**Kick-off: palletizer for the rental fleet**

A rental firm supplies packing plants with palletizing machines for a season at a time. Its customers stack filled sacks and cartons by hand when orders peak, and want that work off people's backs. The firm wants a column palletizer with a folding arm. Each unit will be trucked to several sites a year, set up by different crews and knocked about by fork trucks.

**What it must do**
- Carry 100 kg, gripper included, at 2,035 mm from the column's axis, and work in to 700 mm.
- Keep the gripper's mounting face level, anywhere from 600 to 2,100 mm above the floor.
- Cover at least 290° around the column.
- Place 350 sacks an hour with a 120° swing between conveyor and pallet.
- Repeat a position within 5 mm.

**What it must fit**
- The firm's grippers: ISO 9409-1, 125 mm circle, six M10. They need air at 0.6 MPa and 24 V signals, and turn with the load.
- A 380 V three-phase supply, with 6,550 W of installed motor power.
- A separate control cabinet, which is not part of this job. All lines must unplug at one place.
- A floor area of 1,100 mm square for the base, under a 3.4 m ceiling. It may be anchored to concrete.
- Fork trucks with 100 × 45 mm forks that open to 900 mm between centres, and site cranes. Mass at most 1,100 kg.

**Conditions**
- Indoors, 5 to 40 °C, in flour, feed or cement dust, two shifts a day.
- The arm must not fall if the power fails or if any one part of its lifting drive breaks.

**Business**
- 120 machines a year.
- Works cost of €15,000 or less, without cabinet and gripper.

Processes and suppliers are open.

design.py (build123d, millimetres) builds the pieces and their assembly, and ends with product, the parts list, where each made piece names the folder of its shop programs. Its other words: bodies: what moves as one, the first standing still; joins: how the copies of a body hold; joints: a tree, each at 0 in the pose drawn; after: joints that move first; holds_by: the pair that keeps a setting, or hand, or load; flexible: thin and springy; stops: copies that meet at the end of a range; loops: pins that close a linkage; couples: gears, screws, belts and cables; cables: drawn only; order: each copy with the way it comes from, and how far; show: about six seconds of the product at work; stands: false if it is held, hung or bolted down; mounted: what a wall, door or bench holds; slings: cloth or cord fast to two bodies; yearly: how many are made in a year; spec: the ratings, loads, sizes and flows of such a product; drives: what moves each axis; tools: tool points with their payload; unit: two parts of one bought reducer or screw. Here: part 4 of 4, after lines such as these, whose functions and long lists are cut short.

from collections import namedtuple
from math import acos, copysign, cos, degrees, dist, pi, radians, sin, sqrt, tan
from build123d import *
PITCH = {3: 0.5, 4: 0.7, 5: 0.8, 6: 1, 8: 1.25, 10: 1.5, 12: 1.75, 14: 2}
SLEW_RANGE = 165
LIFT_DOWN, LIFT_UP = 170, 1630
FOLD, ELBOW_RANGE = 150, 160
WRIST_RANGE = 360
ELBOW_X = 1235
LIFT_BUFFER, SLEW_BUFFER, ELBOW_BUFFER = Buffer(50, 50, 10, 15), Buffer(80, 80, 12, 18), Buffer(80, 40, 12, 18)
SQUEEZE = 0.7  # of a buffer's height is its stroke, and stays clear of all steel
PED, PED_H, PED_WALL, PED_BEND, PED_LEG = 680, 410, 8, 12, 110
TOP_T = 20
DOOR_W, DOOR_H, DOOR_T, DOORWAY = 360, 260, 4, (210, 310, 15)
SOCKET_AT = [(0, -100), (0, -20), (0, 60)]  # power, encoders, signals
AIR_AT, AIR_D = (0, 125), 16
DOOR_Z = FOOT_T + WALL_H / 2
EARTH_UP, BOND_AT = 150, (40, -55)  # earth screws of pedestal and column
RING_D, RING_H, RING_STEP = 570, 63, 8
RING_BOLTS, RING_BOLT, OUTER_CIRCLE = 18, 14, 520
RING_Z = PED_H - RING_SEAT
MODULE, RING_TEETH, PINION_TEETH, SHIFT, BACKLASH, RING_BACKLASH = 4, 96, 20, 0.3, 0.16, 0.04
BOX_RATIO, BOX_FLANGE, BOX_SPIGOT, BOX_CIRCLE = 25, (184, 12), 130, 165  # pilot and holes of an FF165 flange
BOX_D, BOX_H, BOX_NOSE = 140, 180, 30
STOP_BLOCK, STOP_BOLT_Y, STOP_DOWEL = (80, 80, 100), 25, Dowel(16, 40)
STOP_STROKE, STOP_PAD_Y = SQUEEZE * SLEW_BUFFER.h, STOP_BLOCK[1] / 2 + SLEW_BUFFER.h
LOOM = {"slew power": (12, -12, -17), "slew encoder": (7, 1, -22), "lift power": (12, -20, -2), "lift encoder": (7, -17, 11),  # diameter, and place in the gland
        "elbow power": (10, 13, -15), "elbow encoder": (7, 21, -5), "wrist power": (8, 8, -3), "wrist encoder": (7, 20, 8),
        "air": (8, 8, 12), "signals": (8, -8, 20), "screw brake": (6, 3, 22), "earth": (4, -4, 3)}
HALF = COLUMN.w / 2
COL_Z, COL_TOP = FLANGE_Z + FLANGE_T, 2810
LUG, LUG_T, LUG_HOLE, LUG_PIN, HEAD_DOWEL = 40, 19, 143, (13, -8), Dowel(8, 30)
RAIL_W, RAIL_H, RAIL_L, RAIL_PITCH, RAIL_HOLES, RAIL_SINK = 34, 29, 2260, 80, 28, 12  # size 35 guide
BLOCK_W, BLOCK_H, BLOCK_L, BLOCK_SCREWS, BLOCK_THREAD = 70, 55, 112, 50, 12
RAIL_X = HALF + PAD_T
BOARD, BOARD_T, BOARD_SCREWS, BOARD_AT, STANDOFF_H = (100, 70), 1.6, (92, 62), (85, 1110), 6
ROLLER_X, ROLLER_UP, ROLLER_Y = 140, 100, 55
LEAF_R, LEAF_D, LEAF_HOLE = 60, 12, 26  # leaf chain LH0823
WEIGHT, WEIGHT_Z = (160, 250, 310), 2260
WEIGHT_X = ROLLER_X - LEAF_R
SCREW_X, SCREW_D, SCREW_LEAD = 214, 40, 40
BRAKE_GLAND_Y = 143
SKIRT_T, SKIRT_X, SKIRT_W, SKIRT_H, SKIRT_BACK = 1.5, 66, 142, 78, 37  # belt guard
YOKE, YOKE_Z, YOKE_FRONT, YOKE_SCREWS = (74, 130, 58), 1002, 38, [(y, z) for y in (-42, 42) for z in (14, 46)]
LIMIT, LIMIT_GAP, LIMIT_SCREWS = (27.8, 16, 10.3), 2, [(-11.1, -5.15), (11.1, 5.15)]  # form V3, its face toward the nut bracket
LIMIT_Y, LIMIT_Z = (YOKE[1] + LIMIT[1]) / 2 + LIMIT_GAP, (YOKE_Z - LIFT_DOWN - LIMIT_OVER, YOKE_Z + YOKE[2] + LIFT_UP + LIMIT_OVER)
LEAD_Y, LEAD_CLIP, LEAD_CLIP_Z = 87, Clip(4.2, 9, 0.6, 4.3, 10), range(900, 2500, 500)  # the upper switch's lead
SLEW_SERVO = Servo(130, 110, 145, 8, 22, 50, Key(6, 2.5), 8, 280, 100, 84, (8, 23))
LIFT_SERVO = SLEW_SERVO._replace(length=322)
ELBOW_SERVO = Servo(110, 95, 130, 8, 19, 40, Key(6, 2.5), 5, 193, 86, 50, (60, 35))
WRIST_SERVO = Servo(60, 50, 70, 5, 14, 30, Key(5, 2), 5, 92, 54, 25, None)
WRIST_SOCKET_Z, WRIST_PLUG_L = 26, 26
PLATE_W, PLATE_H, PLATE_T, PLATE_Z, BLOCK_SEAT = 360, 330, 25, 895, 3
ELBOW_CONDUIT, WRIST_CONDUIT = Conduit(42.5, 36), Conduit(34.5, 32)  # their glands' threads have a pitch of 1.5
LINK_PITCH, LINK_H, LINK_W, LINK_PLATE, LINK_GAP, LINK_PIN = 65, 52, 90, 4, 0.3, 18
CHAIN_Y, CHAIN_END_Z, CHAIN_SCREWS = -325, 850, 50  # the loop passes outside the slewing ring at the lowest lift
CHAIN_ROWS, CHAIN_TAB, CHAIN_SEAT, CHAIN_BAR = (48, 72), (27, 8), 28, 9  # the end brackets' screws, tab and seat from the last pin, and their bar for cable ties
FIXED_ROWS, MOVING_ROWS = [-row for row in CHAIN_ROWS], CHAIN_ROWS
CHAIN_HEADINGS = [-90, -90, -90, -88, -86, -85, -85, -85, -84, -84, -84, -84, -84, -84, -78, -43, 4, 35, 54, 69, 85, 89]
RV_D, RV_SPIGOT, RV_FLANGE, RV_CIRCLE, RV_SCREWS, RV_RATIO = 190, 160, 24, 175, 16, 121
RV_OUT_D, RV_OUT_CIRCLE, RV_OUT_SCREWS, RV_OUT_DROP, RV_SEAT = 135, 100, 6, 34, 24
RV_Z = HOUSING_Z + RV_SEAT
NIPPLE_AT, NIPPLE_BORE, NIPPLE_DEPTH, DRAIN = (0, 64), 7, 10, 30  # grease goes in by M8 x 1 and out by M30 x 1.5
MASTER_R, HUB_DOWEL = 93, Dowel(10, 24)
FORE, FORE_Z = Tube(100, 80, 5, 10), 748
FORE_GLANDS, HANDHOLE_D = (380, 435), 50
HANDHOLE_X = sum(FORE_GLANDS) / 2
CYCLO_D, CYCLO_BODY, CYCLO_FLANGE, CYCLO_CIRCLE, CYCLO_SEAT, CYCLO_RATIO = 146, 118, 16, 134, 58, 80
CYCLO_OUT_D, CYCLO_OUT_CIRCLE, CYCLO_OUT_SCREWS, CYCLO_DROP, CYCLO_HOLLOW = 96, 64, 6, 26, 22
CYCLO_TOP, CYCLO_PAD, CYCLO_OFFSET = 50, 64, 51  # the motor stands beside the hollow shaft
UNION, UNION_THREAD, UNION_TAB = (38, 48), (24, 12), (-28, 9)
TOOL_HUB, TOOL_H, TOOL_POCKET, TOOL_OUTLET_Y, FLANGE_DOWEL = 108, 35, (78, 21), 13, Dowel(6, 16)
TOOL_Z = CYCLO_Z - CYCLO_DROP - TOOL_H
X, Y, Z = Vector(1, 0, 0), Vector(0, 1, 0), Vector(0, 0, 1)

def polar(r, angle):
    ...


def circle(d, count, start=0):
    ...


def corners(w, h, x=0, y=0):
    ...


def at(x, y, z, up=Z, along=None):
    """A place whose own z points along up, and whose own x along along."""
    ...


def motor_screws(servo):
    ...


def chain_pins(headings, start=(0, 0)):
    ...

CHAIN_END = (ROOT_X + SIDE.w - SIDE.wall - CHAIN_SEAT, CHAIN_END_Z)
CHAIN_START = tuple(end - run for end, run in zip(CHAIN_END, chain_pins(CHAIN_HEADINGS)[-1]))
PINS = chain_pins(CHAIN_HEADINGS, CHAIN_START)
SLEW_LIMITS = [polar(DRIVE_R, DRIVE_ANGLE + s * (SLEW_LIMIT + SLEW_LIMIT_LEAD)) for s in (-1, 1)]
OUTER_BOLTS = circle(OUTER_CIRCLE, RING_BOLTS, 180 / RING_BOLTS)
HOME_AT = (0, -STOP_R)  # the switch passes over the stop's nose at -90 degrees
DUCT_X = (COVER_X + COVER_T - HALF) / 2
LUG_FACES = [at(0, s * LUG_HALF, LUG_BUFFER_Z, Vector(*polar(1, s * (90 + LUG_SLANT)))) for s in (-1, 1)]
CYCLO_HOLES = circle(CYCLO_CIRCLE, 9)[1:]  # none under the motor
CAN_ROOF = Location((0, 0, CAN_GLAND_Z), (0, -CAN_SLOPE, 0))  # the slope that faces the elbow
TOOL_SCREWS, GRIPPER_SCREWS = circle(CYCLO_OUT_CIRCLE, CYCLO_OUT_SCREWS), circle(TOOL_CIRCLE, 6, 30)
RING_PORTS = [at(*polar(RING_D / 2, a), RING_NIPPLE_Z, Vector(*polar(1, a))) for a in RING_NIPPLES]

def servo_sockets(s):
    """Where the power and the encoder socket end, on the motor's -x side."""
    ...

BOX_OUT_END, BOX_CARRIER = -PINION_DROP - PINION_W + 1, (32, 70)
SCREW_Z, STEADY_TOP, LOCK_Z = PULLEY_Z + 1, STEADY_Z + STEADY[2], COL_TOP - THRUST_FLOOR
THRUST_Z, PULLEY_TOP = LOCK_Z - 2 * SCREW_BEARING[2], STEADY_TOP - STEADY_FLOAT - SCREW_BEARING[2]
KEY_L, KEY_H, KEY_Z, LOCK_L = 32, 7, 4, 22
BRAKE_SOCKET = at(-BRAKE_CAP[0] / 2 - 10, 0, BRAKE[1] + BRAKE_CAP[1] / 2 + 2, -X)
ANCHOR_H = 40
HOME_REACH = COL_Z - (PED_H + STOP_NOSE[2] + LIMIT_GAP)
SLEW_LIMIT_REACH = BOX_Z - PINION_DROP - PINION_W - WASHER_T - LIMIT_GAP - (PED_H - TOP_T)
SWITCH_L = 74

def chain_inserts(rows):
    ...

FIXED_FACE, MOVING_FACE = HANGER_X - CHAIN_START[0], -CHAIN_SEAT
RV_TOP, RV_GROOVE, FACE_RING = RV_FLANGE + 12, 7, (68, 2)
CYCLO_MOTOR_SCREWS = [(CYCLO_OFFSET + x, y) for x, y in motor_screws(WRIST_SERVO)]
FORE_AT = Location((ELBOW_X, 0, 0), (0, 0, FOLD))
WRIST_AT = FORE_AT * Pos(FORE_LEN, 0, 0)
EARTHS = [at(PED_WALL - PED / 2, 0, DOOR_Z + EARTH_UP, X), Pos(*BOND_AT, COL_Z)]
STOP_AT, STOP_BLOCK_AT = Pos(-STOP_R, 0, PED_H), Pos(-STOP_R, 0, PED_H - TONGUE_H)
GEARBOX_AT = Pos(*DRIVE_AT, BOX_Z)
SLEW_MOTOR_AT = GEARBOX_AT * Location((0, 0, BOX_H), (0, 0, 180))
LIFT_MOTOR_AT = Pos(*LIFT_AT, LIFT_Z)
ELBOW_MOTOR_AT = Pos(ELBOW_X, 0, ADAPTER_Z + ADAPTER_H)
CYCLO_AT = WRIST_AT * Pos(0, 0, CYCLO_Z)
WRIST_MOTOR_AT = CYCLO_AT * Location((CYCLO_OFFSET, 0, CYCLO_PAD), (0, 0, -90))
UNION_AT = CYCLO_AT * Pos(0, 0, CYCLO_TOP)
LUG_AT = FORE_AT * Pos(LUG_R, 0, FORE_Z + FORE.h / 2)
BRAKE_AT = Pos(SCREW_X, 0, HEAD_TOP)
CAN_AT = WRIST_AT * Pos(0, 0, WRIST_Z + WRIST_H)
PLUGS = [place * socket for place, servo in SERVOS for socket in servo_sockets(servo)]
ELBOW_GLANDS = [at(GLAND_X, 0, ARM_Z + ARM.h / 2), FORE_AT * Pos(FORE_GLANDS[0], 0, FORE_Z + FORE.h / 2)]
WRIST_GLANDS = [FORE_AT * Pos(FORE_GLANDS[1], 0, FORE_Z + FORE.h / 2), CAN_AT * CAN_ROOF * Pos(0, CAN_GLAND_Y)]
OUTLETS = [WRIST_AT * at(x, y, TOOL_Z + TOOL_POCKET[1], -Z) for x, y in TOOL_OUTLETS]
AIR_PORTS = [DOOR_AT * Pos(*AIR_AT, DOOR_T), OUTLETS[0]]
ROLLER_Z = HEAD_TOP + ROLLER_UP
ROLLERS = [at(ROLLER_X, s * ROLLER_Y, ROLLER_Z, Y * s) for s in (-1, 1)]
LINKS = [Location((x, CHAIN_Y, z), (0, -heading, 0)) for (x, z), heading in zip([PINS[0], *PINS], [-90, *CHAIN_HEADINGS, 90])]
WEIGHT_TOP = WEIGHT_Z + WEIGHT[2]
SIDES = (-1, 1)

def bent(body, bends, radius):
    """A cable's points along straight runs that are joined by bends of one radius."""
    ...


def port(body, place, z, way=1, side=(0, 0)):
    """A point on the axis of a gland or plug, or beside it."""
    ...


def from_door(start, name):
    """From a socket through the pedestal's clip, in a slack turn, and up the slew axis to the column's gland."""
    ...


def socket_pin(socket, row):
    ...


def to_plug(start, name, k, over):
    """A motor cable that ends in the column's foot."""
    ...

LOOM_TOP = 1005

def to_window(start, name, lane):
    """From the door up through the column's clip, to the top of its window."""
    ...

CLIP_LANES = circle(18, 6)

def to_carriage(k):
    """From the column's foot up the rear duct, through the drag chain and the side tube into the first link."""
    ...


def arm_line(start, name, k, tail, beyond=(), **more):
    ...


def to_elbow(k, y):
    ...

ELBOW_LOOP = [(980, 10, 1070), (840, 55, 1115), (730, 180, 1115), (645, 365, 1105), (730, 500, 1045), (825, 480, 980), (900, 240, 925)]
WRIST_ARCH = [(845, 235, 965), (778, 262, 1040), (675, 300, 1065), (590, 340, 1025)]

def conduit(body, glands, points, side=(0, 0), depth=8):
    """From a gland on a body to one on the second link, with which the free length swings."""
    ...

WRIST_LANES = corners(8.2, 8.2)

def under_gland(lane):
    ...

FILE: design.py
def to_wrist(lane, end, runs=(12, 23)):
    """Through the thick conduit, round inside the second link, through the thin one into the hood, and in two bends down to its end."""
    side, radius = WRIST_LANES[lane], (FORE_GLANDS[1] - FORE_GLANDS[0]) / 2
    turn = port("forearm", FORE_AT * at(HANDHOLE_X, 0, FORE_Z + FORE.h / 2 - 12 - radius, X), 0, 1, side)
    *arch, (_, start, way) = conduit("forearm", WRIST_GLANDS, WRIST_ARCH, side, -12)
    hood = bent("forearm", [start, Vector(start) + Vector(way) * runs[0], Vector(end[1]) + Z * runs[1], end[1]], 24)
    return [*conduit("carriage", ELBOW_GLANDS, ELBOW_LOOP, side, -12), turn, *arch, *hood]


TERMINAL_X = -HALF - STANDOFF_H - BOARD_T - 4
TERMINALS = {"trunk": -24, "home": 3, "lower": 17, "upper": 31, "tool": 17}  # along the board's edges


def to_board(name):
    y = BOARD_AT[0] + TERMINALS[name]
    return [(TERMINAL_X, y, 990), (TERMINAL_X, y, BOARD_AT[1] - BOARD[1] / 2 + 2)]


def limit_lead(k, name):
    z, y, floor = LIMIT_Z[k] - LIMIT[0] / 2, 135 + 8 * k, COL_Z + 6
    lane, x = SKIRT_W / 2 + 3.3 + 4.5 * k, HALF + LEAD_CLIP.d / 2 + LEAD_CLIP.t
    clipped = [(HALF + 5, LIMIT_Y, z - 25), (x, LEAD_Y, z - 80), (x, LEAD_Y, 660)] if k else []
    return bent("column", [(HALF + 5, LIMIT_Y, z), *clipped, (HALF + 14, lane, 610), (HALF + 14, lane, floor), (140, lane, floor), (0, 112 + 6 * k, floor), (-60, y, floor),
                           (TERMINAL_X, y, floor), (TERMINAL_X, y, 930), *to_board(name)], 16)


def trunk():
    below, rise = to_window(socket_pin(2, 0), "signals", CLIP_LANES[5])
    terminal = to_board("trunk")[1]
    return cable(LOOM["signals"][0], below + bent("column", [*rise, (*terminal[:2], LOOM_TOP), terminal], 30), "grey rubber")


def brake_lead():
    """Up the rear duct, through the head plate, and between the chain rollers to the screw's brake."""
    below, rise = to_window(socket_pin(1, 2), "screw brake", (0, 0))
    mouth = (BRAKE_AT * BRAKE_SOCKET * Pos(0, 0, WRIST_PLUG_L)).position
    over = [(DUCT_X, BRAKE_GLAND_Y, LOOM_TOP), (DUCT_X, BRAKE_GLAND_Y, mouth.Z), (20, 0, mouth.Z), mouth]
    return cable(LOOM["screw brake"][0], below + bent("column", rise + over, 30))


def slew_limit_lead(k):
    (x, y), start = SLEW_LIMITS[k], socket_pin(2, k + 1)
    return bent("pedestal", [start, (-270, *start[1:]), (-150, 90 + 6 * k, 260), (60, 90 + 6 * k, 260), (x, y, 260), (x, y, PED_H - TOP_T + SLEW_LIMIT_REACH - SWITCH_L)], 16)


def column_bond():
    below, (x, y, z) = from_door(socket_pin(0, 2), "earth")
    lug = (EARTHS[1] * Pos(0, 20, 3)).position
    return cable(LOOM["earth"][0], below + bent("column", [(x, y, z), (x, y, lug.Z + 35), (lug.X, -5, lug.Z + 35), (lug.X, -10, lug.Z), lug], 14), EARTH_WIRE)


def through_wrist(k, y):
    """From the rotary union down the reducer's hollow shaft to an outlet in the tool flange."""
    return [*[port("tool flange", UNION_AT * Pos(0, y), z, -1) for z in (-UNION_THREAD[1], -30)], port("tool flange", OUTLETS[k], -14)]


def gripper_line():
    column, chain, carriage = to_carriage(5)
    y = BOARD_AT[0] + TERMINALS["tool"]
    board = [(TERMINAL_X, y, BOARD_AT[1] + BOARD[1] / 2 - 2), (TERMINAL_X, y, 1200), (*column[0][:2], 1350)]
    return bent("column", board + column[1:], 30) + chain + bent("carriage", carriage + under_gland(3), 30) + to_wrist(3, port("forearm", UNION_AT * Pos(0, 14), UNION[1], -1), (20, 10))


def leaf_chain(y):
    front, back = ROLLER_X + LEAF_R, ROLLER_X - LEAF_R
    over = [["column", (ROLLER_X + x, y, ROLLER_Z + z), (-z, 0, x)] for x, z in (polar(LEAF_R, a) for a in range(0, 181, 45))]
    return [["carriage", (front, y, YOKE_Z + YOKE[2] + ANCHOR_H), (0, 0, 1)], *over, ["counterweight", (back, y, WEIGHT_TOP + ANCHOR_H), (0, 0, -1)]]


def cable(d, through, finish="black rubber"):
    return {"d": d, "finish": finish, "through": through}


# ---------------------------------------------------------------- the drag chain in motion

BENDS = [b - a for a, b in zip([-90, *CHAIN_HEADINGS], CHAIN_HEADINGS)]
BEND_LIMITS = [24] + [58] * (len(BENDS) - 1)  # the first link meets the hanger's apron
SELF_SET = (0, 4)


def chain_pose(lift):
    table = [-90] * 3 + CHAIN_HEADINGS + [90] * 24
    rolled, steep = 0, 1
    for _ in range(30):
        whole, part = divmod(rolled + 3, 1)
        headings = [steep * (table[k + int(whole)] * (1 - part) + table[k + int(whole) + 1] * part) for k in range(len(BENDS))]
        x, z = chain_pins(headings, CHAIN_START)[-1]
        rolled += (CHAIN_END[1] + lift - z) / (2 * LINK_PITCH)
        steep += (x - CHAIN_END[0]) / (len(BENDS) * LINK_PITCH * pi / 2)
    return {f"pivot {k + 1}": round(b - a - BENDS[k], 1) for k, (a, b) in enumerate(zip([-90, *headings], headings)) if k not in SELF_SET}


def cycle(*poses):
    moves, last = [], (0, 0, 0, 0)
    for seconds, *pose in poses:
        parts = max(1, round(abs(pose[1] - last[1]) / (2 * LINK_PITCH)))
        for k in range(1, parts + 1):
            slew, lift, elbow, wrist = (round(a + (b - a) * k / parts, 1) for a, b in zip(last, pose))
            moves.append({"move": {"slew": slew, "lift": lift, "elbow": elbow, "wrist": wrist, **chain_pose(lift)}, "seconds": round(seconds / parts, 2), "steady": parts > 1})
        last = pose
    return moves


# ---------------------------------------------------------------- the product

WHITE, YELLOW, BLACK, EARTH_WIRE, HOSE = "#f1f1ee paint", "#f2c500 paint", "black plastic", "#9fc21c plastic", "#202024 plastic"
S235, S355, C45, DC01 = "mild steel S235", "structural steel S355", "steel C45", "steel DC01"
COUNT = {"Foot": 4, "Pedestal side": 2, "Pedestal gusset": 4, "Fork pocket": 2, "Door screw": 6, "Panel socket": 3, "Socket screw": 12, "Inner ring bolt": RING_BOLTS,
         "Stop pad": 2, "Slew buffer": 2, "Stop screw": 2, "Slew limit switch": 2, "Weight rest": 2, "Gland screw": 2, "Head dowel": 2, "Brake screw": 3, "Elbow buffer": 2,
         "Outer ring bolt": RING_BOLTS, "Keyhole cap": 2, "Buffer": 4, "Buffer post": 2, "Buffer post screw": 2, "Rail pad": 2, "Corner lug": 4, "Rail": 2,
         "Rail screw": 2 * RAIL_HOLES, "Gearbox screw": 4, "Tension screw": 4, "Shim": 2, "Foot block screw": 2, "Belt guard screw": 2, "Limit switch": 2,
         "Switch screw": 4, "Lead clip": len(LEAD_CLIP_Z), "Clip screw": len(LEAD_CLIP_Z), "Head screw": 4, "Cheek": 2, "Thrust bearing inner": 2, "Thrust bearing outer": 2,
         "Thrust screw": 4, "Roller bearing inner": 2, "Roller spacer": 2, "Axle washer": 2, "Axle screw": 2, "Tie bar": 2, "Tie screw": 4, "Guard bar": 2, "Guard screw": 4,
         "Guide rod": 2, "Rod screw": 2, "Guide shoe": 4, "Shoe washer": 8, "Shoe screw": 8, "Standoff": 4, "Board screw": 4, "Cover screw": 8, "Clinch nut": 6, "Hood screw": 6,
         "Strap washer": 2, "Strap screw": 2, "Lifting plate": 2, "Lifting ear": 2, "Lifting screw": 8, "Post screw": 4, "Chain link": len(BENDS), "Chain pin": 2 * len(PINS),
         "Guide block": 4, "Block screw": 16, "Nut screw": 8, "Bracket screw": 4, "Arm rib": 2, "Reducer screw": RV_SCREWS, "Hub screw": RV_OUT_SCREWS, "Hub cover screw": 4,
         "Small gland": 2, "Wrist reducer screw": len(CYCLO_HOLES), "Wrist motor screw": 4, "Wrist plug": 2, "Wrist hood screw": 4, "Tool flange screw": CYCLO_OUT_SCREWS}


def each(*names):
    """All copies of the pieces named; a name with its number stands for itself."""
    return [copy for name in names for copy in ([name] if name[-1].isdigit() else some(name, 1, COUNT.get(name, 1)))]


def some(name, first, last):
    return [f"{name}-{k}" for k in range(first, last + 1)]


def made(material, finish, *names, **more):
    return {name: {"folder": name.lower().replace(" ", "_"), "material": material, "finish": finish, **more} for name in names}


def bought(what, finish, material, grams, threads=()):
    return {"bought": what, "finish": finish, "material": material, "grams": grams, **({"threads": list(threads)} if threads else {})}


def thread(d, place, length, male=False, pitch=None):
    """A thread that runs from a place down its own z."""
    return {"male": male, "d": d, "pitch": pitch or PITCH[d], "from": tuple(place.position), "to": tuple((place * Pos(0, 0, -length)).position)}


def tapped(d, points, z, length, up=Z):
    return [thread(d, at(x, y, z, up), length) for x, y in points]


def servo(name, what, s, grams, rotor_grams):
    sockets = [thread(20 if s.necks else 12, place, 8 if s.necks else 7, True, 1) for place in servo_sockets(s)]
    return {f"{name} motor": bought(what, "black paint", "aluminium", grams, sockets),
            f"{name} rotor": bought(what, "steel", "steel", rotor_grams, tapped(s.end_screw, [(0, 0)], -s.shaft_len, 2.5 * s.end_screw, -Z))}


def bought_buffer(size, joules):
    what = f"steel-faced cellular polyurethane buffer {size.d} x {size.h} with M{size.stud} stud, {joules} J in {SQUEEZE * size.h:.0f} mm"
    return bought(what, "black rubber", "TPU", round(size.d ** 2 * (size.h + 40) / 2400), [thread(size.stud, Location(), size.stud_len, True)])


def put(names, way=None, travel=60, **more):
    return {"put": [c for name in ([names] if isinstance(names, str) else names) for c in ([name] if name[0] == "@" else each(name))],
            **({"from": tuple(way), "travel": travel} if way else {}), **more}


def group(name, *steps):
    return {"group": name, "steps": list(steps)}


def linked(first, last):
    """Drag chain links, each pushed into the one before."""
    return [put(f"Chain link-{k}", Plane(LINKS[k]).x_dir, 100) for k in range(first, last + 1)]


def pinned(first, last):
    """Both pins of each of these pivots of the drag chain."""
    pins = some("Chain pin", 2 * first - 1, 2 * last)
    return [put(pins[::2], -Y, 20), put(pins[1::2], Y, 20)]


def joined(how, one, *others):
    return [[copy, one, how] for copy in each(*others)]


def hinge(name, on_body, moves, point, axis=Z, **more):
    return {"name": name, "type": "hinge", "on": on_body, "moves": moves, "at": tuple(point), "axis": tuple(axis), **more}


RING_UNIT = "sealed four-point ball slewing ring 570, inner teeth m4 z96"
GEARBOX_UNIT = "planetary gearbox size 142, 25:1, 650 Nm (1170 Nm peak), taper roller bearings for 15 kN (22 kN peak), flange FF165, spline 8 x 36 x 40"
GUIDE_UNIT = "linear guide HGH35, rail with two blocks"
SCREW_UNIT = "ball screw 40 x 40 with flanged nut, ends machined"
RV_UNIT = "cycloidal reducer RV-40E, 121:1, with input gear"

CYCLO_UNIT = "sealed hollow cycloidal reducer size 10C, 80:1, 98 Nm, tilting moment 686 Nm, with motor pad and input gear"
UNION_UNIT = "rotary union with slip ring, one air passage 1 MPa and 8 ways 24 V 2 A"
BRAKE_UNIT = "spring brake 16 Nm, 24 V 0.9 A, with incremental encoder, bore 20"
CHAIN_UNIT = "drag chain 35 x 75, pitch 65, with end brackets that grip the cables"
# Cap screws are of class 12.9, the ring's hexagon bolts of 10.9. Those in shafts' ends, the counterweight, the stop, the thrust housing and the reducers,
# and the chain anchors, are set with threadlocker; the pinion's spline with retaining compound.
SCREWS = {
    "ISO4762 M3x6": ["Board screw"], "ISO4762 M3x16": ["Switch screw"], "ISO4762 M4x8": ["Clip screw"], "ISO4762 M4x10": ["Socket screw"], "ISO4762 M4x12": ["Wrist hood screw"],
    "ISO4762 M4x16": ["Union screw"], "ISO4762 M5x14": ["Wrist motor screw", "Wrist gear screw"], "ISO4762 M5x16": ["Gland screw"], "ISO4762 M5x45": ["Input gear screw"],
    "ISO4762 M5x55": ["Guard screw"], "ISO4762 M5x60": ["Brake screw"], "ISO4762 M6x8": ["Earth screw", "Cover screw"], "ISO4762 M6x20": ["Tie screw"],
    "ISO4762 M6x35": ["Wrist reducer screw"], "ISO4762 M8x16": ["Post screw", "Strap screw", "Loom screw"], "ISO4762 M8x20": ["Lifting screw"],
    "ISO4762 M8x25": ["Motor screw", "Nut screw", "Bracket screw", "Tool flange screw"], "ISO4762 M8x30": ["Rail screw", "Block screw", "Shoe screw", "Rod screw", "Buffer post screw"],
    "ISO4762 M8x45": ["Foot block screw"], "ISO4017 M8x50": ["Jack screw"], "ISO4762 M8x65": ["Thrust screw"], "ISO4762 M8x80": ["Reducer screw"],
    "ISO4762 M10x35": ["Tension screw", "Gearbox screw"], "ISO4762 M12x30": ["Axle screw"], "ISO4762 M12x40": ["Head screw"], "ISO4762 M12x120": ["Stop screw"],
    "ISO4762 M14x40": ["Hub screw"], "ISO4762 M14x65": ["Inner ring bolt"], "ISO7380 M5x8": ["Hood screw"], "ISO7380 M5x10": ["Belt guard screw"],
    "ISO7380 M5x12": ["Frame screw", "Hub cover screw"], "ISO7380 M6x12": ["Door screw", "Chain screw"], "ISO10642 M8x20": ["End screw"], "ISO4032 M8": ["Jack nut"],
    "CLINCH M5": ["Clinch nut"],
}
DOWELS = {"Stop dowel": STOP_DOWEL, "Head dowel": HEAD_DOWEL, "Hub dowel": HUB_DOWEL, "Flange dowel": FLANGE_DOWEL}
ORIGIN = [(0, 0)]
ROOF = Plane(CAN_AT * CAN_ROOF).z_dir
CHAIN_BODIES = ["column", *[f"link {k + 1}" for k in range(len(BENDS))]]
CHAIN_SPLICE = 3  # the first pivot below the hanger is pinned once both ends are bolted on

product = {
    "name": "Column palletizer with folding arm",
    "yearly": 120,
    "pieces": {
        **made(S235, WHITE, "Foot", "Pedestal front", "Pedestal rear", "Pedestal side", "Pedestal top", "Pedestal gusset", "Fork pocket", "Rail pad", "Corner lug", "Head plate",
               "Cheek", "Head guard", "Rest tube", "Rest strap", "Lifting plate", "Lifting ear", "Post plate", "Chain post", "Chain hanger", "Door", "Stop pad", "Weight rest",
               "Tension plate", "Jack lug"),
        **made(S355, WHITE, "Column flange", "Column", "Stop pin"),
        **made(DC01, WHITE, "Rear cover", "Upper cover", "Motor hood", "Belt guard"),
        **made(S355, YELLOW, "Carriage plate", "Arm tube", "Arm rib", "Side tube", "Elbow housing", "Forearm hub", "Forearm tube", "Stop lug", "Wrist housing"),
        **made(DC01, YELLOW, "Hub cover"),
        **made(DC01, "black paint", "Bellows frame"),
        **made(S235, "grey paint", "Counterweight"),
        **made(S235, "blackened steel", "Guard bar", "Lift motor bracket", "Thrust cap", "Stop block"),
        **made(C45, "blackened steel", "Thrust housing", "Foot bearing block", "Nut bracket", "End washer", "Chain roller", "Roller axle", "Roller spacer", "Tie bar", "Elbow adapter",
               "Slew stop", "Buffer post", "Loom post", "Eccentric ring"),
        **made(C45, "zinc steel", "Tool flange"),
        **made("stainless steel 304", "stainless steel", "Guide rod"),
        **made("case-hardening steel 16MnCr5", "steel", "Slew pinion"),
        **made("acetal (POM)", "white plastic", "Guide shoe"),
        **made("PA12", BLACK, "Wrist hood"),
        **made("FR4", "green plastic", "Sensor board"),
        **{name: {"bought": size} for size, names in SCREWS.items() for name in names},
        **{name: {"bought": f"ISO2338 {pin.d}x{pin.length}"} for name, pin in DOWELS.items()},
        "Outer ring bolt": {"bought": f"ISO4017 M{RING_BOLT}x45", "finish": "zinc steel"},
        **servo("Slew", "servo motor 130 frame, 380 V 2.3 kW, 15 Nm at 1500 rpm, thermal protector, multi-turn encoder, 24 V brake 20 Nm", SLEW_SERVO, 11400, 4800),
        **servo("Lift", "servo motor 130 frame, 380 V 3.1 kW, 15 Nm at 2000 rpm, thermal protector, multi-turn encoder, 24 V brake 20 Nm", LIFT_SERVO, 12500, 5500),
        **servo("Elbow", "servo motor 110 frame, 0.75 kW, 2.4 Nm at 3000 rpm, thermal protector, multi-turn encoder, 24 V brake 5 Nm", ELBOW_SERVO, 4500, 1700),
        **servo("Wrist", "servo motor 60 frame, 0.4 kW, 1.27 Nm at 3000 rpm, thermal protector, multi-turn encoder", WRIST_SERVO, 950, 350),
        "Inner ring": bought(RING_UNIT, "steel", "steel", 26000),
        "Outer ring": bought(RING_UNIT, "#77747a steel", "steel", 38000, [*tapped(RING_BOLT, OUTER_BOLTS, RING_H, 30), *[thread(8, p, NIPPLE_DEPTH, pitch=1) for p in RING_PORTS]]),
        "Slew gearbox": bought(GEARBOX_UNIT, "black paint", "steel", 13500, tapped(SLEW_SERVO.screw, motor_screws(SLEW_SERVO), BOX_H, 20)),
        "Slew gearbox output": bought(GEARBOX_UNIT, "steel", "steel", 4300, tapped(8, ORIGIN, BOX_OUT_END, 20, -Z)),
        "Slew gearbox input": bought(GEARBOX_UNIT, "steel", "steel", 900),
        "Rail": bought(GUIDE_UNIT, "#55555a steel", "steel", 14200),
        "Guide block": bought(GUIDE_UNIT, "#3a3d40 steel", "steel", 1450, tapped(8, corners(BLOCK_SCREWS, BLOCK_SCREWS), BLOCK_H, BLOCK_THREAD)),
        "Ball screw": bought(SCREW_UNIT, "steel", "steel", 21500, [*tapped(8, ORIGIN, 0, 20, -Z), thread(30, Pos(0, 0, LOCK_Z + LOCK_L - SCREW_Z), LOCK_L + 2, True, 1.5)]),
        "Ball nut": bought(SCREW_UNIT, "steel", "steel", 1600),
        "Lock nut": bought("precision lock nut M30 x 1.5", "blackened steel", "steel", 160, [thread(30, Pos(0, 0, 20), 20, pitch=1.5)]),
        **{f"Thrust bearing {part}": bought("sealed angular-contact ball bearing 7206 B-2RS, 30 x 62 x 16, for pairing", "steel", "steel", grams) for part, grams in (("inner", 70), ("outer", 130))},
        **{f"Foot bearing {part}": bought("sealed deep-groove ball bearing 6206-2RS, 30 x 62 x 16, greased for life", "steel", "steel", grams) for part, grams in (("inner", 70), ("outer", 130))},
        "Screw brake": bought(BRAKE_UNIT, "black paint", "steel", 2000, [thread(12, BRAKE_SOCKET, 7, True, 1)]),
        "Screw brake rotor": bought(BRAKE_UNIT, "steel", "steel", 400),
        **{f"Roller bearing {part}": {"bought": "BEARING 6204"} for part in ("inner", "outer")},
        "Axle washer": bought("large washer ISO 7093, 13 x 37 x 3", "blackened steel", "steel", 22),
        **{name: bought("large washer ISO 7093, 8.4 x 24 x 2", "zinc steel", "steel", 6) for name in ("Shoe washer", "Strap washer")},
        "Shim": bought("laminated peel shim, 8.4 x 24 x 2", "stainless steel", "stainless steel 304", 6),
        "Thrust shim": bought("shim ring DIN 988, 50 x 62 x 0.3", "steel", "steel", 2.5),
        "Circlip": {**bought("circlip DIN 472, 47 x 1.75", "blackened steel", "spring steel", 6), "flexible": True},
        "Earth washer": bought("toothed lock washer DIN 6797 A, 6.4 x 11 x 0.7", "zinc steel", "steel", 0.3),
        "Motor pulley": bought("timing pulley HTD 22-8M-30, bore 22 with keyway", "blackened steel", "steel", 550),
        "Screw pulley": bought("timing pulley HTD 44-8M-30, bore 25 with keyway", "blackened steel", "steel", 2600),
        "Pulley key": bought("parallel key DIN 6885, 8 x 7 x 32", "steel", "steel", 14),
        "Belt": bought("timing belt HTD 880-8M-30", "black rubber", "rubber CR", 150),
        "Chain anchor": bought("leaf chain anchor bolt M10 with lock nut, for LH0823", "blackened steel", "steel", 65, [thread(10, Location(), 20, True)]),
        "Buffer": bought_buffer(LIFT_BUFFER, 140),
        "Slew buffer": bought_buffer(SLEW_BUFFER, 700),
        "Elbow buffer": bought_buffer(ELBOW_BUFFER, 350),
        "Slew limit switch": bought("inductive proximity switch M12, 4 mm, 24 V PNP, normally closed, with lock nut", "nickel", "brass", 50,
                                    [thread(12, Location(), SLEW_LIMIT_REACH, True, 1)]),
        "Home switch": bought("inductive proximity switch M12, 4 mm, 24 V PNP, with lock nut", "nickel", "brass", 50, [thread(12, Location(), HOME_REACH, True, 1)]),
        "Limit switch": bought("inductive proximity switch of form V3, 4 mm, 24 V PNP, normally closed", "#e07818 plastic", "PBT-GF30", 15),
        "Standoff": bought("hexagon spacer M3 x 6, male and female", "brass", "brass", 1.5, [thread(3, Location(), 6, True), thread(3, Pos(0, 0, STANDOFF_H), 5)]),
        "Panel socket": bought("heavy-duty panel socket size 16B, 32 poles and earth, coded, 500 V 16 A", "grey paint", "aluminium", 220),
        "Air bulkhead": bought("push-in bulkhead fitting for 8 mm hose, M16", "nickel", "brass", 35, [thread(AIR_D, Location(), 14, True, 1.5)]),
        "Tool socket": bought("M12 panel socket, 8 poles, A-coded, M16 thread", "nickel", "brass", 30, [thread(AIR_D, Location(), 14, True, 1.5)]),
        "Bulkhead nut": bought("lock nut M16 x 1.5", "nickel", "brass", 5, [thread(AIR_D, Pos(0, 0, 5), 5, pitch=1.5)]),
        "Earth lug": bought("ring terminal M6 for 4 mm2 earth wire", "tin", "copper", 2),
        "Motor plug": bought("keyed angle plug for servo motor, 500 V 25 A", "#4a4a4e plastic", "zinc", 90, [thread(20, Location(), 8, pitch=1)]),
        "Wrist plug": bought("keyed M12 plug for servo motor, 250 V 12 A", BLACK, "PA6", 12, [thread(12, Location(), 7, pitch=1)]),
        "Brake plug": bought("keyed M12 plug, 8 poles, 30 V 2 A", BLACK, "PA6", 12, [thread(12, Location(), 7, pitch=1)]),
        "Brake gland": bought("cable gland M12 x 1.5", BLACK, "PA6", 4, [thread(12, Location(), 8, True, 1.5)]),
        "Large gland": bought("conduit gland M36 for AD 42.5", BLACK, "PA6", 35, [thread(ELBOW_CONDUIT.thread, Location(), 10, True, 1.5)]),
        "Small gland": bought("conduit gland M32 for AD 34.5", BLACK, "PA6", 28, [thread(WRIST_CONDUIT.thread, Location(), 10, True, 1.5)]),
        "Gland nut": bought("lock nut M32 x 1.5", BLACK, "PA6", 5, [thread(WRIST_CONDUIT.thread, Pos(0, 0, 6), 6, pitch=1.5)]),
        "Duct grommet": bought("split oval grommet 80 x 18", "black rubber", "rubber EPDM", 4),
        "Pedestal grommet": bought("edge protector ring 96, for 20 mm plate", "black rubber", "rubber EPDM", 18),
        "Loom gland": bought("split cable entry gland 60 with strain relief, rubber insert for twelve lines", BLACK, "PA6", 130),
        "Loom clip": bought("rubber-lined P-clip DIN 3016, 28 x 20", "zinc steel", "steel", 32),
        "Pedestal clip": bought("rubber-lined P-clip DIN 3016, 42 x 20", "zinc steel", "steel", 45),
        "Lead clip": bought("P-clip DIN 3016, 4 x 9", "zinc steel", "steel", 2),
        "Keyhole cap": bought("ribbed rubber blanking plug 22", "grey rubber", "rubber EPDM", 2.3),
        "Handhole cap": bought("ribbed rubber blanking plug 50", "black rubber", "rubber EPDM", 6.5),
        "Grease nipple": bought("grease nipple DIN 71412 A, M8 x 1", "zinc steel", "steel", 4, [thread(8, Location(), 5.5, True, 1)]),
        "Drain plug": bought("screw plug DIN 908 M30 x 1.5, with captive NBR seal", "zinc steel", "steel", 100, [thread(DRAIN, Location(), 16, True, 1.5)]),
        "Arm grommet": bought("grommet 32", "black rubber", "rubber EPDM", 4),
        "Post cap": bought("ribbed tube cap 80 x 80", BLACK, "LDPE", 20),
        "Side cap": bought("ribbed tube cap 110 x 110", BLACK, "LDPE", 33),
        "Bellows": bought("pleated way cover of coated fabric, 385 wide, 36 folds", "#1c1c20 plastic", "fabric", 2000),
        "Chain link": bought(CHAIN_UNIT, BLACK, "PA6-GF30", 75),
        "Chain pin": bought(CHAIN_UNIT, "#f0e020 plastic", "PA6", 2.5),
        "Fixed chain end": bought(CHAIN_UNIT, BLACK, "PA6-GF30", 90, tapped(6, chain_inserts(FIXED_ROWS), FIXED_FACE, CHAIN_TAB[1])),
        "Moving chain end": bought(CHAIN_UNIT, BLACK, "PA6-GF30", 85, tapped(6, chain_inserts(MOVING_ROWS), MOVING_FACE, CHAIN_TAB[1], -Z)),
        "Elbow reducer": bought(RV_UNIT, "blackened steel", "steel", 3000),
        "Elbow reducer output": bought(RV_UNIT, "steel", "steel", 6300, tapped(14, circle(RV_OUT_CIRCLE, RV_OUT_SCREWS, FOLD), -RV_OUT_DROP, 25, -Z)),
        "Elbow input gear": bought(RV_UNIT, "steel", "steel", 240),
        "Case O-ring": {"bought": f"ORING {RV_SPIGOT - 3.5}x2", "material": "rubber NBR"},
        "Hub O-ring": {"bought": f"ORING {FACE_RING[0]}x{FACE_RING[1]}", "material": "rubber NBR"},
        "Lip seal": bought("radial shaft seal 30 x 47 x 7", "black rubber", "rubber NBR", 12),
        "Wrist reducer": bought(CYCLO_UNIT, "steel", "steel", 3700, [*tapped(WRIST_SERVO.screw, CYCLO_MOTOR_SCREWS, CYCLO_PAD, 12), *tapped(4, [(UNION_TAB[0], 0)], CYCLO_TOP, 8)]),
        "Wrist reducer output": bought(CYCLO_UNIT, "steel", "steel", 2800,
                                       [*tapped(8, TOOL_SCREWS, -CYCLO_DROP, 14, -Z), thread(UNION_THREAD[0], Pos(0, 0, CYCLO_TOP), UNION_THREAD[1] + 3, pitch=1.5)]),
        "Wrist input gear": bought(CYCLO_UNIT, "steel", "steel", 75),
        "Rotary union": bought(UNION_UNIT, "aluminium", "aluminium", 120),
        "Rotary union shaft": bought(UNION_UNIT, "stainless steel", "stainless steel 304", 130, [thread(UNION_THREAD[0], Location(), UNION_THREAD[1], True, 1.5)]),
    },
    "bodies": {
        "pedestal": each("Foot", "Pedestal top"),
        "slew stop": each("Slew stop", "Stop block", "Stop dowel", "Stop screw"),
        "column": each("Outer ring", "Column flange", "Outer ring bolt", "Stop pin", "Weight rest", "Home switch", "Keyhole cap", "Loom gland", "Gland screw",
                       *some("Grease nipple", 2, 4), "Earth lug-2", "Earth washer-2", "Earth screw-2", "Buffer", "Buffer post", "Buffer post screw", "Loom post-2", "Loom clip",
                       *some("Loom screw", 3, 4), "Lead clip", "Clip screw", "Column", "Rail pad", "Corner lug", "Rail", "Rail screw", "Shim", "Strap washer", "Eccentric ring",
                       "Slew gearbox", "Gearbox screw", "Slew motor", "Lift motor bracket", "Lift motor", *some("Motor screw", 1, 8), *some("Motor plug", 1, 4), "Tension screw",
                       "Tension plate", "Jack lug", "Jack screw", "Jack nut", "Belt", "Foot bearing block", "Foot bearing outer", "Foot block screw", "Belt guard",
                       "Belt guard screw", "Limit switch", "Switch screw", "Head plate", "Head screw", "Head dowel", "Screw brake", "Brake screw", "Brake plug", "Brake gland",
                       "Cheek", "Thrust housing", "Thrust shim", "Thrust bearing outer", "Thrust cap", "Thrust screw", "Roller axle", "Roller bearing inner",
                       "Roller spacer", "Axle washer", "Axle screw", "Tie bar", "Tie screw", "Guard bar", "Head guard", "Guard screw", "Guide rod", "Rod screw", "Standoff",
                       "Sensor board", "Board screw", "Rear cover", "Upper cover", "Cover screw", "Clinch nut", "Duct grommet", "Motor hood", "Hood screw", "Rest strap", "Rest tube",
                       "Strap screw", "Lifting plate", "Lifting ear", "Lifting screw", "Post plate", "Post screw", "Chain post", "Post cap", "Chain hanger", "Bellows frame-1",
                       *some("Frame screw", 1, 4), "Bellows", "Fixed chain end", *some("Chain pin", 1, 2), *some("Chain screw", 1, 4)),
        "slew pinion": each("Slew gearbox output", "Slew pinion", "End washer-1", "End screw-1"),
        "slew rotor": each("Slew rotor", "Slew gearbox input"),
        "lift rotor": each("Lift rotor", "Motor pulley", "End washer-2", "End screw-2"),
        "ball screw": each("Ball screw", "Screw pulley", "Pulley key", "End washer-3", "End screw-3", "Foot bearing inner", "Thrust bearing inner", "Lock nut", "Screw brake rotor"),
        **{f"roller {k}": each(f"Chain roller-{k}", f"Roller bearing outer-{k}", f"Circlip-{k}") for k in (1, 2)},
        "counterweight": each("Counterweight", "Guide shoe", "Shoe washer", "Shoe screw", *some("Chain anchor", 1, 2)),
        "carriage": each("Carriage plate", "Guide block", "Block screw", "Ball nut", "Nut bracket", "Nut screw", "Bracket screw", *some("Chain anchor", 3, 4), "Bellows frame-2",
                         *some("Frame screw", 5, 8), "Moving chain end", *some("Chain screw", 5, 8), "Arm tube", "Arm rib", "Side tube", "Side cap", "Arm grommet", "Large gland-1",
                         "Grease nipple-1", "Elbow housing", "Elbow reducer", "Case O-ring", "Elbow adapter", "Lip seal", "Reducer screw", "Elbow motor",
                         *some("Motor screw", 9, 12), *some("Motor plug", 5, 6)),
        "elbow rotor": each("Elbow rotor", "Elbow input gear", "Input gear screw"),
        "forearm": each("Forearm hub", "Elbow reducer output", "Hub O-ring", "Hub screw", "Hub dowel", "Hub cover", "Hub cover screw", "Forearm tube", "Stop lug", "Elbow buffer",
                        "Wrist housing", "Wrist reducer", "Wrist reducer screw", "Wrist motor", "Wrist motor screw", "Wrist plug", "Wrist hood", "Wrist hood screw", "Large gland-2",
                        "Small gland", "Drain plug", "Handhole cap", "Gland nut", "Rotary union", "Union screw"),
        "wrist rotor": each("Wrist rotor", "Wrist input gear", "Wrist gear screw"),
        "tool flange": each("Tool flange", "Wrist reducer output", "Tool flange screw", "Flange dowel", "Rotary union shaft", "Air bulkhead-2", "Tool socket"),
        **{f"link {k}": [f"Chain link-{k}", *some("Chain pin", 2 * k + 1, 2 * k + 2)] for k in range(1, len(BENDS) + 1)},
    },
    "joins": [
        # MAG fillet and butt welds
        *joined("weld", "Pedestal top-1", "Pedestal front", "Pedestal rear", "Pedestal side", "Pedestal gusset", "Stop pad"),
        *[[f"Stop pad-{k}", f"Pedestal gusset-{k}", "weld"] for k in (1, 2)],
        *joined("weld", "Pedestal front-1", "Pedestal side", "Foot-3", "Foot-4"),
        *joined("weld", "Pedestal rear-1", "Pedestal side", "Foot-1", "Foot-2"),
        *[join for k in (1, 2) for join in joined("weld", f"Pedestal side-{k}", f"Fork pocket-{k}", f"Pedestal gusset-{k}", f"Pedestal gusset-{k + 2}")],
        *joined("weld", "Column-1", "Column flange", "Rail pad", "Corner lug", "Jack lug"),
        *joined("weld", "Column flange-1", "Stop pin", "Weight rest"),
        *joined("weld", "Head plate-1", "Cheek"),
        *joined("weld", "Rest strap-1", "Rest tube"),
        *[[f"Lifting ear-{k}", f"Lifting plate-{k}", "weld"] for k in (1, 2)],
        *joined("weld", "Chain post-1", "Post plate", "Chain hanger"),
        *joined("weld", "Arm tube-1", "Carriage plate", "Arm rib", "Side tube", "Elbow housing"),
        *joined("weld", "Carriage plate-1", "Arm rib", "Side tube"),
        *joined("weld", "Forearm tube-1", "Forearm hub", "Wrist housing", "Stop lug"),
        *joined("press", "Column flange-1", "Keyhole cap"),
        *joined("press", "Forearm tube-1", "Handhole cap"),
        *joined("press", "Rear cover-1", "Clinch nut"),
        *[[f"Roller bearing outer-{k}", f"Chain roller-{k}", "press"] for k in (1, 2)],
        ["Post cap-1", "Chain post-1", "press"], ["Side cap-1", "Side tube-1", "press"], ["Lip seal-1", "Elbow adapter-1", "press"],
        ["Stop dowel-1", "Slew stop-1", "press"], ["Head dowel-1", "Corner lug-3", "press"], ["Head dowel-2", "Corner lug-1", "press"],
        ["Hub dowel-1", "Elbow reducer output-1", "press"], ["Flange dowel-1", "Wrist reducer output-1", "press"],
        *joined("glue", "Bellows-1", "Bellows frame-1", "Bellows frame-2"),  # hook-and-loop tape: it peels off for greasing and for the frames' screws
    ],
    "joints": [
        hinge("slew", "pedestal", "column", (0, 0, RING_Z + RING_H / 2), range=[-SLEW_RANGE, SLEW_RANGE]),
        {"name": "lift", "type": "slide", "on": "column", "moves": "carriage", "at": (RAIL_X + RAIL_H, 0, PLATE_Z), "axis": (0, 0, 1), "range": [-LIFT_DOWN, LIFT_UP]},
        hinge("elbow", "carriage", "forearm", (ELBOW_X, 0, RV_Z), range=[-ELBOW_RANGE - FOLD, ELBOW_RANGE - FOLD]),
        hinge("wrist", "forearm", "tool flange", CYCLO_AT.position, range=[-WRIST_RANGE, WRIST_RANGE]),
        {"name": "slew stop", "type": "slide", "on": "pedestal", "moves": "slew stop", "at": tuple(STOP_AT.position), "axis": (0, 1, 0), "range": [-STOP_STROKE, STOP_STROKE],
         "after": {"slew": 120}, "holds_by": ["Slew buffer-1", "Stop block-1"]},  # it only moves once the pinion has turned away
        hinge("slew pinion", "column", "slew pinion", GEARBOX_AT.position),
        hinge("slew rotor", "column", "slew rotor", SLEW_MOTOR_AT.position),
        hinge("ball screw", "column", "ball screw", (SCREW_X, 0, THRUST_Z)),
        hinge("lift rotor", "column", "lift rotor", LIFT_MOTOR_AT.position),
        hinge("elbow rotor", "carriage", "elbow rotor", ELBOW_MOTOR_AT.position),
        hinge("wrist rotor", "forearm", "wrist rotor", WRIST_MOTOR_AT.position),
        *[hinge(f"roller {k + 1}", "column", f"roller {k + 1}", place.position, -Y) for k, place in enumerate(ROLLERS)],  # idlers that the leaf chains turn
        {"name": "counterweight", "type": "slide", "on": "column", "moves": "counterweight", "at": (WEIGHT_X, 0, WEIGHT_Z), "axis": (0, 0, 1), "range": [-LIFT_UP, LIFT_DOWN]},
        *[hinge(f"pivot {k + 1}", CHAIN_BODIES[k], CHAIN_BODIES[k + 1], (PINS[k][0], CHAIN_Y, PINS[k][1]), -Y, range=[-8 - bend, BEND_LIMITS[k] - bend], limp=True) for k, bend in enumerate(BENDS)],
    ],
    "stops": [{"joint": "slew stop", "at": s * STOP_STROKE, "between": ["Slew stop-1", "Pedestal top-1"]} for s in SIDES],
    "loops": [{"between": [CHAIN_BODIES[-1], "carriage"], "at": (PINS[-1][0], CHAIN_Y, PINS[-1][1]), "axis": (0, -1, 0)}],
    "couples": [
        {"follows": "slew pinion", "drive": "slew", "ratio": -RING_TEETH / PINION_TEETH, "between": ["Slew pinion-1", "Inner ring-1"]},
        {"follows": "slew rotor", "drive": "slew pinion", "ratio": BOX_RATIO, "between": ["Slew gearbox input-1", "Slew gearbox output-1"], "unit": True},
        {"follows": "ball screw", "drive": "lift", "ratio": -360 / SCREW_LEAD, "between": ["Ball screw-1", "Ball nut-1"], "unit": True},
        {"follows": "lift rotor", "drive": "ball screw", "between": ["Motor pulley-1", "Screw pulley-1"], "belt": "Belt-1"},
        {"follows": "counterweight", "drive": "lift", "ratio": -1, "cable": True},
        {"follows": "elbow rotor", "drive": "elbow", "ratio": RV_RATIO, "between": ["Elbow input gear-1", "Elbow reducer output-1"], "unit": True},
        {"follows": "wrist rotor", "drive": "wrist", "ratio": CYCLO_RATIO, "between": ["Wrist input gear-1", "Wrist reducer output-1"], "unit": True},
    ],
    "slings": [["Bellows-1", "column", "carriage"]],
    "drives": [
        {"joint": "slew", "by": ["Slew motor-1", "Slew rotor-1"], "rated": 1500, "peak": 3000, "speed": 75, "brake": True},  # 15 Nm through 120:1
        {"joint": "lift", "by": ["Lift motor-1", "Lift rotor-1"], "rated": 4000, "peak": 8000, "speed": 600, "brake": True},  # 15 Nm through 2:1 and a lead of 40 mm
        {"joint": "elbow", "by": ["Elbow motor-1", "Elbow rotor-1"], "rated": 230, "peak": 690, "speed": 148, "brake": True},  # 2.4 Nm through 121:1
        {"joint": "wrist", "by": ["Wrist motor-1", "Wrist rotor-1"], "rated": 70, "peak": 178, "speed": 225},  # 1.27 Nm through 80:1
    ],
    "tools": [{"on": "Tool flange-1", "at": tuple((WRIST_AT * Pos(0, 0, TOOL_Z)).position), "payload_kg": 100}],
    # The cabinet (380 V three-phase with neutral, behind a 25 A breaker) holds the controller, four servo drives with braking resistors, a 24 V 10 A supply
    # and a two-channel safety relay with delayed contacts.
    # Stop buttons, gate switch and limit switches give a category 1 stop: the drives ramp down at peak torque (slew 10 degrees in 0.3 s, elbow 21 degrees, lift 25 mm);
    # after 0.4 s the relay takes away their torque and the 24 V of all four spring brakes, and each drive shorts its motor, which also stops the wrist.
    # If the mains fail, the brakes close by themselves: 2400 Nm stop the loaded slew in about 16 degrees, 600 Nm the elbow in about 30.
    # The screw's own brake holds twice the 8 Nm of the loaded arm; it also closes when its encoder and the lift motor's disagree, as after a broken or jumped belt.
    #   Socket 1, power, 500 V 16 A a pin, with earth to the pedestal, the column and every motor; each link is bonded by its motor's bare seat:
    #     slew drive 6 A (15 A peak) and lift drive 7 A (16 A peak), each with its brake's 24 V 1 A, 4 x 1.5 + 2 x 0.75 mm2;
    #     elbow drive 3 A (9 A peak) with its brake's 24 V 0.6 A, 4 x 1 + 2 x 0.5 mm2; wrist drive 2.8 A (8 A peak), 4 x 0.75 mm2.
    #   Socket 2, encoders: 5 V 0.15 A, battery and data from each drive, a shielded cable to each motor; a fifth takes 24 V 0.9 A to the screw's brake, and reads its encoder.
    #   Socket 3, signals: 24 V to both slew limit switches, and 24 V 1.1 A to the sensor board, which feeds the home switch, both lift limit switches and,
    #     through the wrist's slip ring, the tool socket; it returns five switch inputs, two gripper inputs and two valve outputs to the controller.
    #   Air, 0.6 MPa: from the door through the wrist's rotary union to the fitting in the tool flange.
    "cables": [
        to_plug(socket_pin(0, -2), "slew power", 0, [(None, None, 700)]),
        to_plug(socket_pin(1, -2), "slew encoder", 1, [(None, None, 700)]),
        to_plug(socket_pin(0, -1), "lift power", 2, [(None, None, 615), (-92, 8, 615), (-160, 36, 615)]),
        to_plug(socket_pin(1, -1), "lift encoder", 3, [(None, None, 598), (-92, 8, 598), (-160, 36, 598)]),
        arm_line(socket_pin(0, 0), "elbow power", 0, to_elbow(4, -5)),
        arm_line(socket_pin(1, 0), "elbow encoder", 1, to_elbow(5, 5)),
        arm_line(socket_pin(0, 1), "wrist power", 2, under_gland(0), to_wrist(0, port("forearm", PLUGS[6], WRIST_PLUG_L, -1))),
        arm_line(socket_pin(1, 1), "wrist encoder", 3, under_gland(1), to_wrist(1, port("forearm", PLUGS[7], WRIST_PLUG_L, -1))),
        arm_line((-PED / 2 - DOOR_T + 14, AIR_AT[1], DOOR_Z), "air", 4, under_gland(2), to_wrist(2, port("forearm", UNION_AT, UNION[1] + 8, -1), (20, 14)), finish=HOSE),
        cable(7, gripper_line()),
        cable(8, through_wrist(0, 0), HOSE),
        cable(5, through_wrist(1, 7.5)),
        trunk(),
        brake_lead(),
        cable(4, bent("column", [(*HOME_AT, COL_Z + SWITCH_L - HOME_REACH), (*HOME_AT, 545), (-30, -140, 560), (-30, -140, 985), (TERMINAL_X, -140, 985), (TERMINAL_X, 60, 1020),
                                 to_board("home")[1]], 14), "grey rubber"),
        *[cable(4, slew_limit_lead(k), "grey rubber") for k in range(2)],
        cable(4, limit_lead(0, "lower")),
        cable(4, limit_lead(1, "upper")),
        cable(4, bent("pedestal", [socket_pin(0, 2), (-290, SOCKET_AT[0][1], DOOR_Z + 30), (-290, -70, DOOR_Z + EARTH_UP), (-329, -50, DOOR_Z + EARTH_UP),
                                   (EARTHS[0] * Pos(0, 20, 3)).position], 14), EARTH_WIRE),
        column_bond(),
        cable(ELBOW_CONDUIT.d, conduit("carriage", ELBOW_GLANDS, ELBOW_LOOP), BLACK),
        cable(WRIST_CONDUIT.d, conduit("forearm", WRIST_GLANDS, WRIST_ARCH), BLACK),
        *[cable(LEAF_D, leaf_chain(s * ROLLER_Y), "blackened steel") for s in SIDES],
    ],
    "order": [
        group("pedestal", put("Pedestal top"), put("Pedestal front", -Z), put("Pedestal rear", -Z), put("Pedestal side", -Z), put("Pedestal gusset", -Z, 320),
              put("Stop pad", -Z, 320), put("Foot", -Z), put("Fork pocket-1", -Y), put("Fork pocket-2", Y), put("Slew limit switch", -Z),
              put("Slew buffer-1", Y, 30), put("Slew buffer-2", -Y, 30), put(["Slew stop", "Pedestal grommet"], Z), put("Stop dowel", -Z), put("Stop block", -Z, 120),
              put("Stop screw", -Z, 130), put("Loom post-1", X), put("Loom screw-2", -X, 30), put("Pedestal clip", X, 20), put("Loom screw-1", X, 30)),
        put("@pedestal"),
        put("Earth lug-1", X, 20), put("Earth washer-1", X, 20), put("Earth screw-1", X, 20),
        put(["Inner ring", "Outer ring"], Z, 100), put("Inner ring bolt", Z, 90), put("Grease nipple-3", Y, 20), put("Grease nipple-4", -Y, 20),
        group("column", put("Column flange"), put("Stop pin", -Z), put("Weight rest", Z), put("Column", Z, 100), put("Rail pad", X), put("Corner lug", Z), put("Jack lug", Y)),
        put("@column", Z, 120), put("Outer ring bolt", Z), put(["Buffer-1", "Buffer-2", "Keyhole cap", "Grease nipple-2"], Z, 30), put("Home switch", Z, 100),
        put("Earth lug-2", Z, 20), put("Earth washer-2", Z, 20), put("Earth screw-2", Z, 20),
        *[put(name, path=[(0, 0, 40), (0, 5, 0), (-320, 0, 0)]) for name in ("Loom gland", "Eccentric ring")], put("Gland screw", Z, 20),
        put("Rail", X), put("Rail screw", X), put("Guide block-1", Z, 2100), put("Guide block-3", Z, 2100), put("Guide block-2", Z, 1900), put("Guide block-4", Z, 1900),
        group("slew gear", put(["Slew gearbox", "Slew gearbox output", "Slew gearbox input"]), put("Slew pinion", -Z), put("End washer-1", -Z), put("End screw-1", -Z)),
        put("@slew gear", path=[(0, 0, 120), (-260, 0, 0)]), put("Gearbox screw", path=[(0, 0, 220), (-260, 0, 0)]),
        group("lift motor", put("Lift motor bracket"), put(["Lift motor", "Lift rotor"], Z), put(some("Motor screw", 5, 8), Z, 30), put("Motor pulley", -Z),
              put("End washer-2", -Z), put("End screw-2", -Z)),
        put("@lift motor", path=[(0, 0, 135), (0, -20, 0), (-300, 0, 0)]),
        put(["Slew motor", "Slew rotor"], path=[(0, 0, 60), (-260, 0, 0)]), put(some("Motor screw", 1, 4), Z, 30),
        put(some("Motor plug", 1, 2), X, 20), put(some("Motor plug", 3, 4), -X, 20),
        group("loom post", put("Loom post-2"), put("Loom clip", -Y, 20), put("Loom screw-3", -Y, 30)),
        put("@loom post", path=[(0, -30, 0), (0, 0, 50), (-250, 0, 0)]), put("Loom screw-4", Y, 30),
        group("screw", put(["Ball screw", "Ball nut"]), put("Nut bracket", Z, 2000), put("Nut screw", -Z, 30), put(some("Chain anchor", 3, 4), Z, 30),
              put(["Foot bearing inner", "Foot bearing outer"], -Z, 80), put("Foot bearing block", -Z, 80), put("Pulley key", X, 20), put("Screw pulley", -Z),
              put("End washer-3", -Z), put("End screw-3", -Z), put("Thrust cap", Z, 120),
              *[put([f"Thrust bearing inner-{k}", f"Thrust bearing outer-{k}"], Z, 120) for k in (1, 2)], put("Thrust shim", Z, 120), put("Thrust housing", Z, 120),
              put("Lock nut", Z, 120)),
        put("Shim", X, 10), put("@screw", X, 200), put("Foot block screw", X, 100),
        put("Belt", in_place="wound"),  # it slides in flat under the screw's pulley, with the motor let off; then the jack screw tightens it
        put("Tension plate", Y, 30), put("Tension screw", Y, 40), group("jack", put("Jack screw"), put("Jack nut", -X)), put("@jack", X),
        put("Belt guard", X, 120), put("Belt guard screw", Z, 20),
        put(["Limit switch", "Lead clip"], X), put(["Switch screw", "Clip screw"], X),
        group("counterweight", put("Counterweight"), put(some("Guide shoe", 1, 2), Z), put(some("Guide shoe", 3, 4), -Z), put(some("Shoe washer", 1, 4), Z),
              put(some("Shoe screw", 1, 4), Z), put(some("Shoe washer", 5, 8), -Z), put(some("Shoe screw", 5, 8), -Z), put(some("Chain anchor", 1, 2), Z)),
        put("Guide rod", Z, 2400), put("@counterweight", Z, 700),  # it rests on the parking bar
        group("head", put("Head plate"), put("Cheek", Z), put("Buffer post", -Z), put("Buffer post screw", Z), put(some("Buffer", 3, 4), -Z), put("Brake gland", Z, 20)),
        put("@head", Z, 260), put("Thrust screw", -Z, 70), put(["Head screw", "Rod screw", "Head dowel"], Z),
        put(["Screw brake", "Screw brake rotor"], Z, 200), put("Brake screw", Z, 200), put("Brake plug", -X, 20),
        *[group(f"roller {k}", put(f"Chain roller-{k}"), put([f"Roller bearing inner-{k}", f"Roller bearing outer-{k}"], Y * s, 30), put(f"Circlip-{k}", Y * s, 20))
          for k, s in enumerate(SIDES, 1)],
        group("axle", put("Roller axle"), put("@roller 1", -Y, 40), put("@roller 2", Y, 40), put("Roller spacer-1", -Y, 20), put("Roller spacer-2", Y, 20)),
        put("@axle", Z, 200), put("Tie bar", Z),
        *[step for k, s in enumerate(SIDES, 1) for step in (put(f"Axle washer-{k}", Y * s), put([f"Axle screw-{k}", f"Tie screw-{k}", f"Tie screw-{k + 2}"], Y * s))],
        put("Guard bar", X), put("Head guard", X), put("Guard screw", X),
        group("first link", put("Carriage plate"), put("Arm tube", X), put("Arm rib", Z), put("Side tube", -Y), put("Elbow housing", X)),
        put("@first link", X, 100), put("Bracket screw", path=[(40, 0, 0), (0, 0, 200)]),
        put(some("Block screw", 1, 8), path=[(40, 0, 0), (0, -400, 0)]), put(some("Block screw", 9, 16), path=[(40, 0, 0), (0, 400, 0)]),
        put(["Elbow reducer", "Elbow reducer output"], Z, 200), put("Case O-ring", Z, 150),
        group("elbow adapter", put("Elbow adapter"), put("Lip seal", -Z), put("Grease nipple-1", Z, 20)),
        put("@elbow adapter", Z, 150), put("Reducer screw", Z, 160),
        group("elbow motor", put(["Elbow motor", "Elbow rotor"]), put("Elbow input gear", -Z), put("Input gear screw", -Z)),
        put("@elbow motor", Z, 120), put(some("Motor screw", 9, 12), Z, 30), put(some("Motor plug", 5, 6), -X, 20),
        group("second link", put("Forearm tube"), put("Forearm hub", Z, 120), put("Wrist housing", Z, 120), put("Stop lug", Z), put("Hub O-ring", Z, 20),
              put("Drain plug", -Z, 120), *[put(f"Elbow buffer-{k}", Plane(LUG_AT * face).z_dir, 30) for k, face in enumerate(LUG_FACES, 1)]),

        put("Hub dowel", -Z, 30), put("@second link", -Z, 120), put("Hub screw", -Z, 140), put("Hub cover", -Z), put("Hub cover screw", -Z),
        put(["Wrist reducer", "Wrist reducer output"], Z, 100), put("Wrist reducer screw", Z), put(["Rotary union", "Rotary union shaft"], Z, 30), put("Union screw", Z, 20),
        group("wrist motor", put(["Wrist motor", "Wrist rotor"]), put("Wrist input gear", -Z), put("Wrist gear screw", -Z)),
        put("@wrist motor", Z, 80), put("Wrist motor screw", Z, 20), put("Wrist plug", Z, 20),
        group("tool flange", put("Tool flange"), put(["Air bulkhead-2", "Tool socket"], -Z, 30)),
        put("Flange dowel", -Z), put("@tool flange", -Z), put("Tool flange screw", -Z),
        group("wrist hood", put("Wrist hood"), put("Small gland-2", ROOF, 20), put("Gland nut", -ROOF, 12)),
        put("@wrist hood", Z, 140), put("Wrist hood screw", Z, 20), put(["Large gland-1", "Large gland-2", "Small gland-1", "Arm grommet"], Z, 20), put("Handhole cap", -Z, 20),
        put("Standoff", -X, 20), put("Sensor board", -X, 20), put("Board screw", -X, 20),
        group("rear cover", put("Rear cover"), put("Clinch nut", X, 10), put("Duct grommet", -Y, 10)),
        put("@rear cover", -X, 100), put("Upper cover", -X, 100), put(some("Cover screw", 1, 4), -Y, 20), put(some("Cover screw", 5, 8), Y, 20),
        put("Motor hood", -X), put("Hood screw", -X, 20),
        group("rest", put("Rest strap"), put("Rest tube", -X)),
        put("Strap washer-1", -Y, 10), put("Strap washer-2", Y, 10), put("@rest", -X, 150), put("Strap screw-1", -Y, 30), put("Strap screw-2", Y, 30),
        *[step for k, s in enumerate(SIDES, 1) for step in (group(f"lifting eye {k}", put(f"Lifting plate-{k}"), put(f"Lifting ear-{k}", Y * s)),
                                                            put(f"@lifting eye {k}", Y * s), put(some("Lifting screw", 4 * k - 3, 4 * k), Y * s, 30))],
        group("chain post", put("Post plate"), put("Chain post", -Y), put("Chain hanger", X)),
        put("@chain post", -Y, 200), put("Post screw", -Y, 30),
        group("chain head", put("Fixed chain end"), *linked(1, CHAIN_SPLICE - 1), *pinned(1, CHAIN_SPLICE - 1)),
        put("@chain head", -Z, 200), put(some("Chain screw", 1, 4), X, 20),
        group("drag chain", put(f"Chain link-{CHAIN_SPLICE}"), *linked(CHAIN_SPLICE + 1, len(BENDS)), put("Moving chain end", Z, 100), *pinned(CHAIN_SPLICE + 1, len(PINS))),
        put("@drag chain", path=[(0, 0, -90), (0, -200, 0)]), put(some("Chain screw", 5, 8), X, 20), *pinned(CHAIN_SPLICE, CHAIN_SPLICE), put(["Post cap", "Side cap"], -Y, 30),
        put("Bellows frame-1", X, 120), put("Bellows frame-2", X, 150), put(some("Frame screw", 1, 8), Z, 20), put("Bellows", X, 120),
        group("door", put("Door"), put(["Panel socket", "Air bulkhead-1"], -X, 30), put("Socket screw", -X, 20), put("Bulkhead nut", X, 20)),
        put("@door", -X), put("Door screw", -X, 20),
    ],
    "show": cycle((1.2, -75, 260, -75, 0), (0.4, -75, 130, -75, 0), (0.9, -60, 650, -75, 30), (2.2, 95, 650, -110, 180), (0.7, 95, 260, -110, 180), (1.4, 0, 0, 0, 0)),
    "stands": False,
    "mounted": each("Foot"),
    "spec": {"grams": 900000,
             "volts": 380, "watts": 6550, "mates": [["Tool flange-1", "PCD 125"]],
             "flows": [{"of": "air", "bar": 6, "bore": 5, "in": tuple((place * Pos(0, 0, first)).position), "out": tuple((place * Pos(0, 0, last)).position)}
                       for place, (first, last) in zip(AIR_PORTS, ((16, -12), (-12, 16)))]},
}
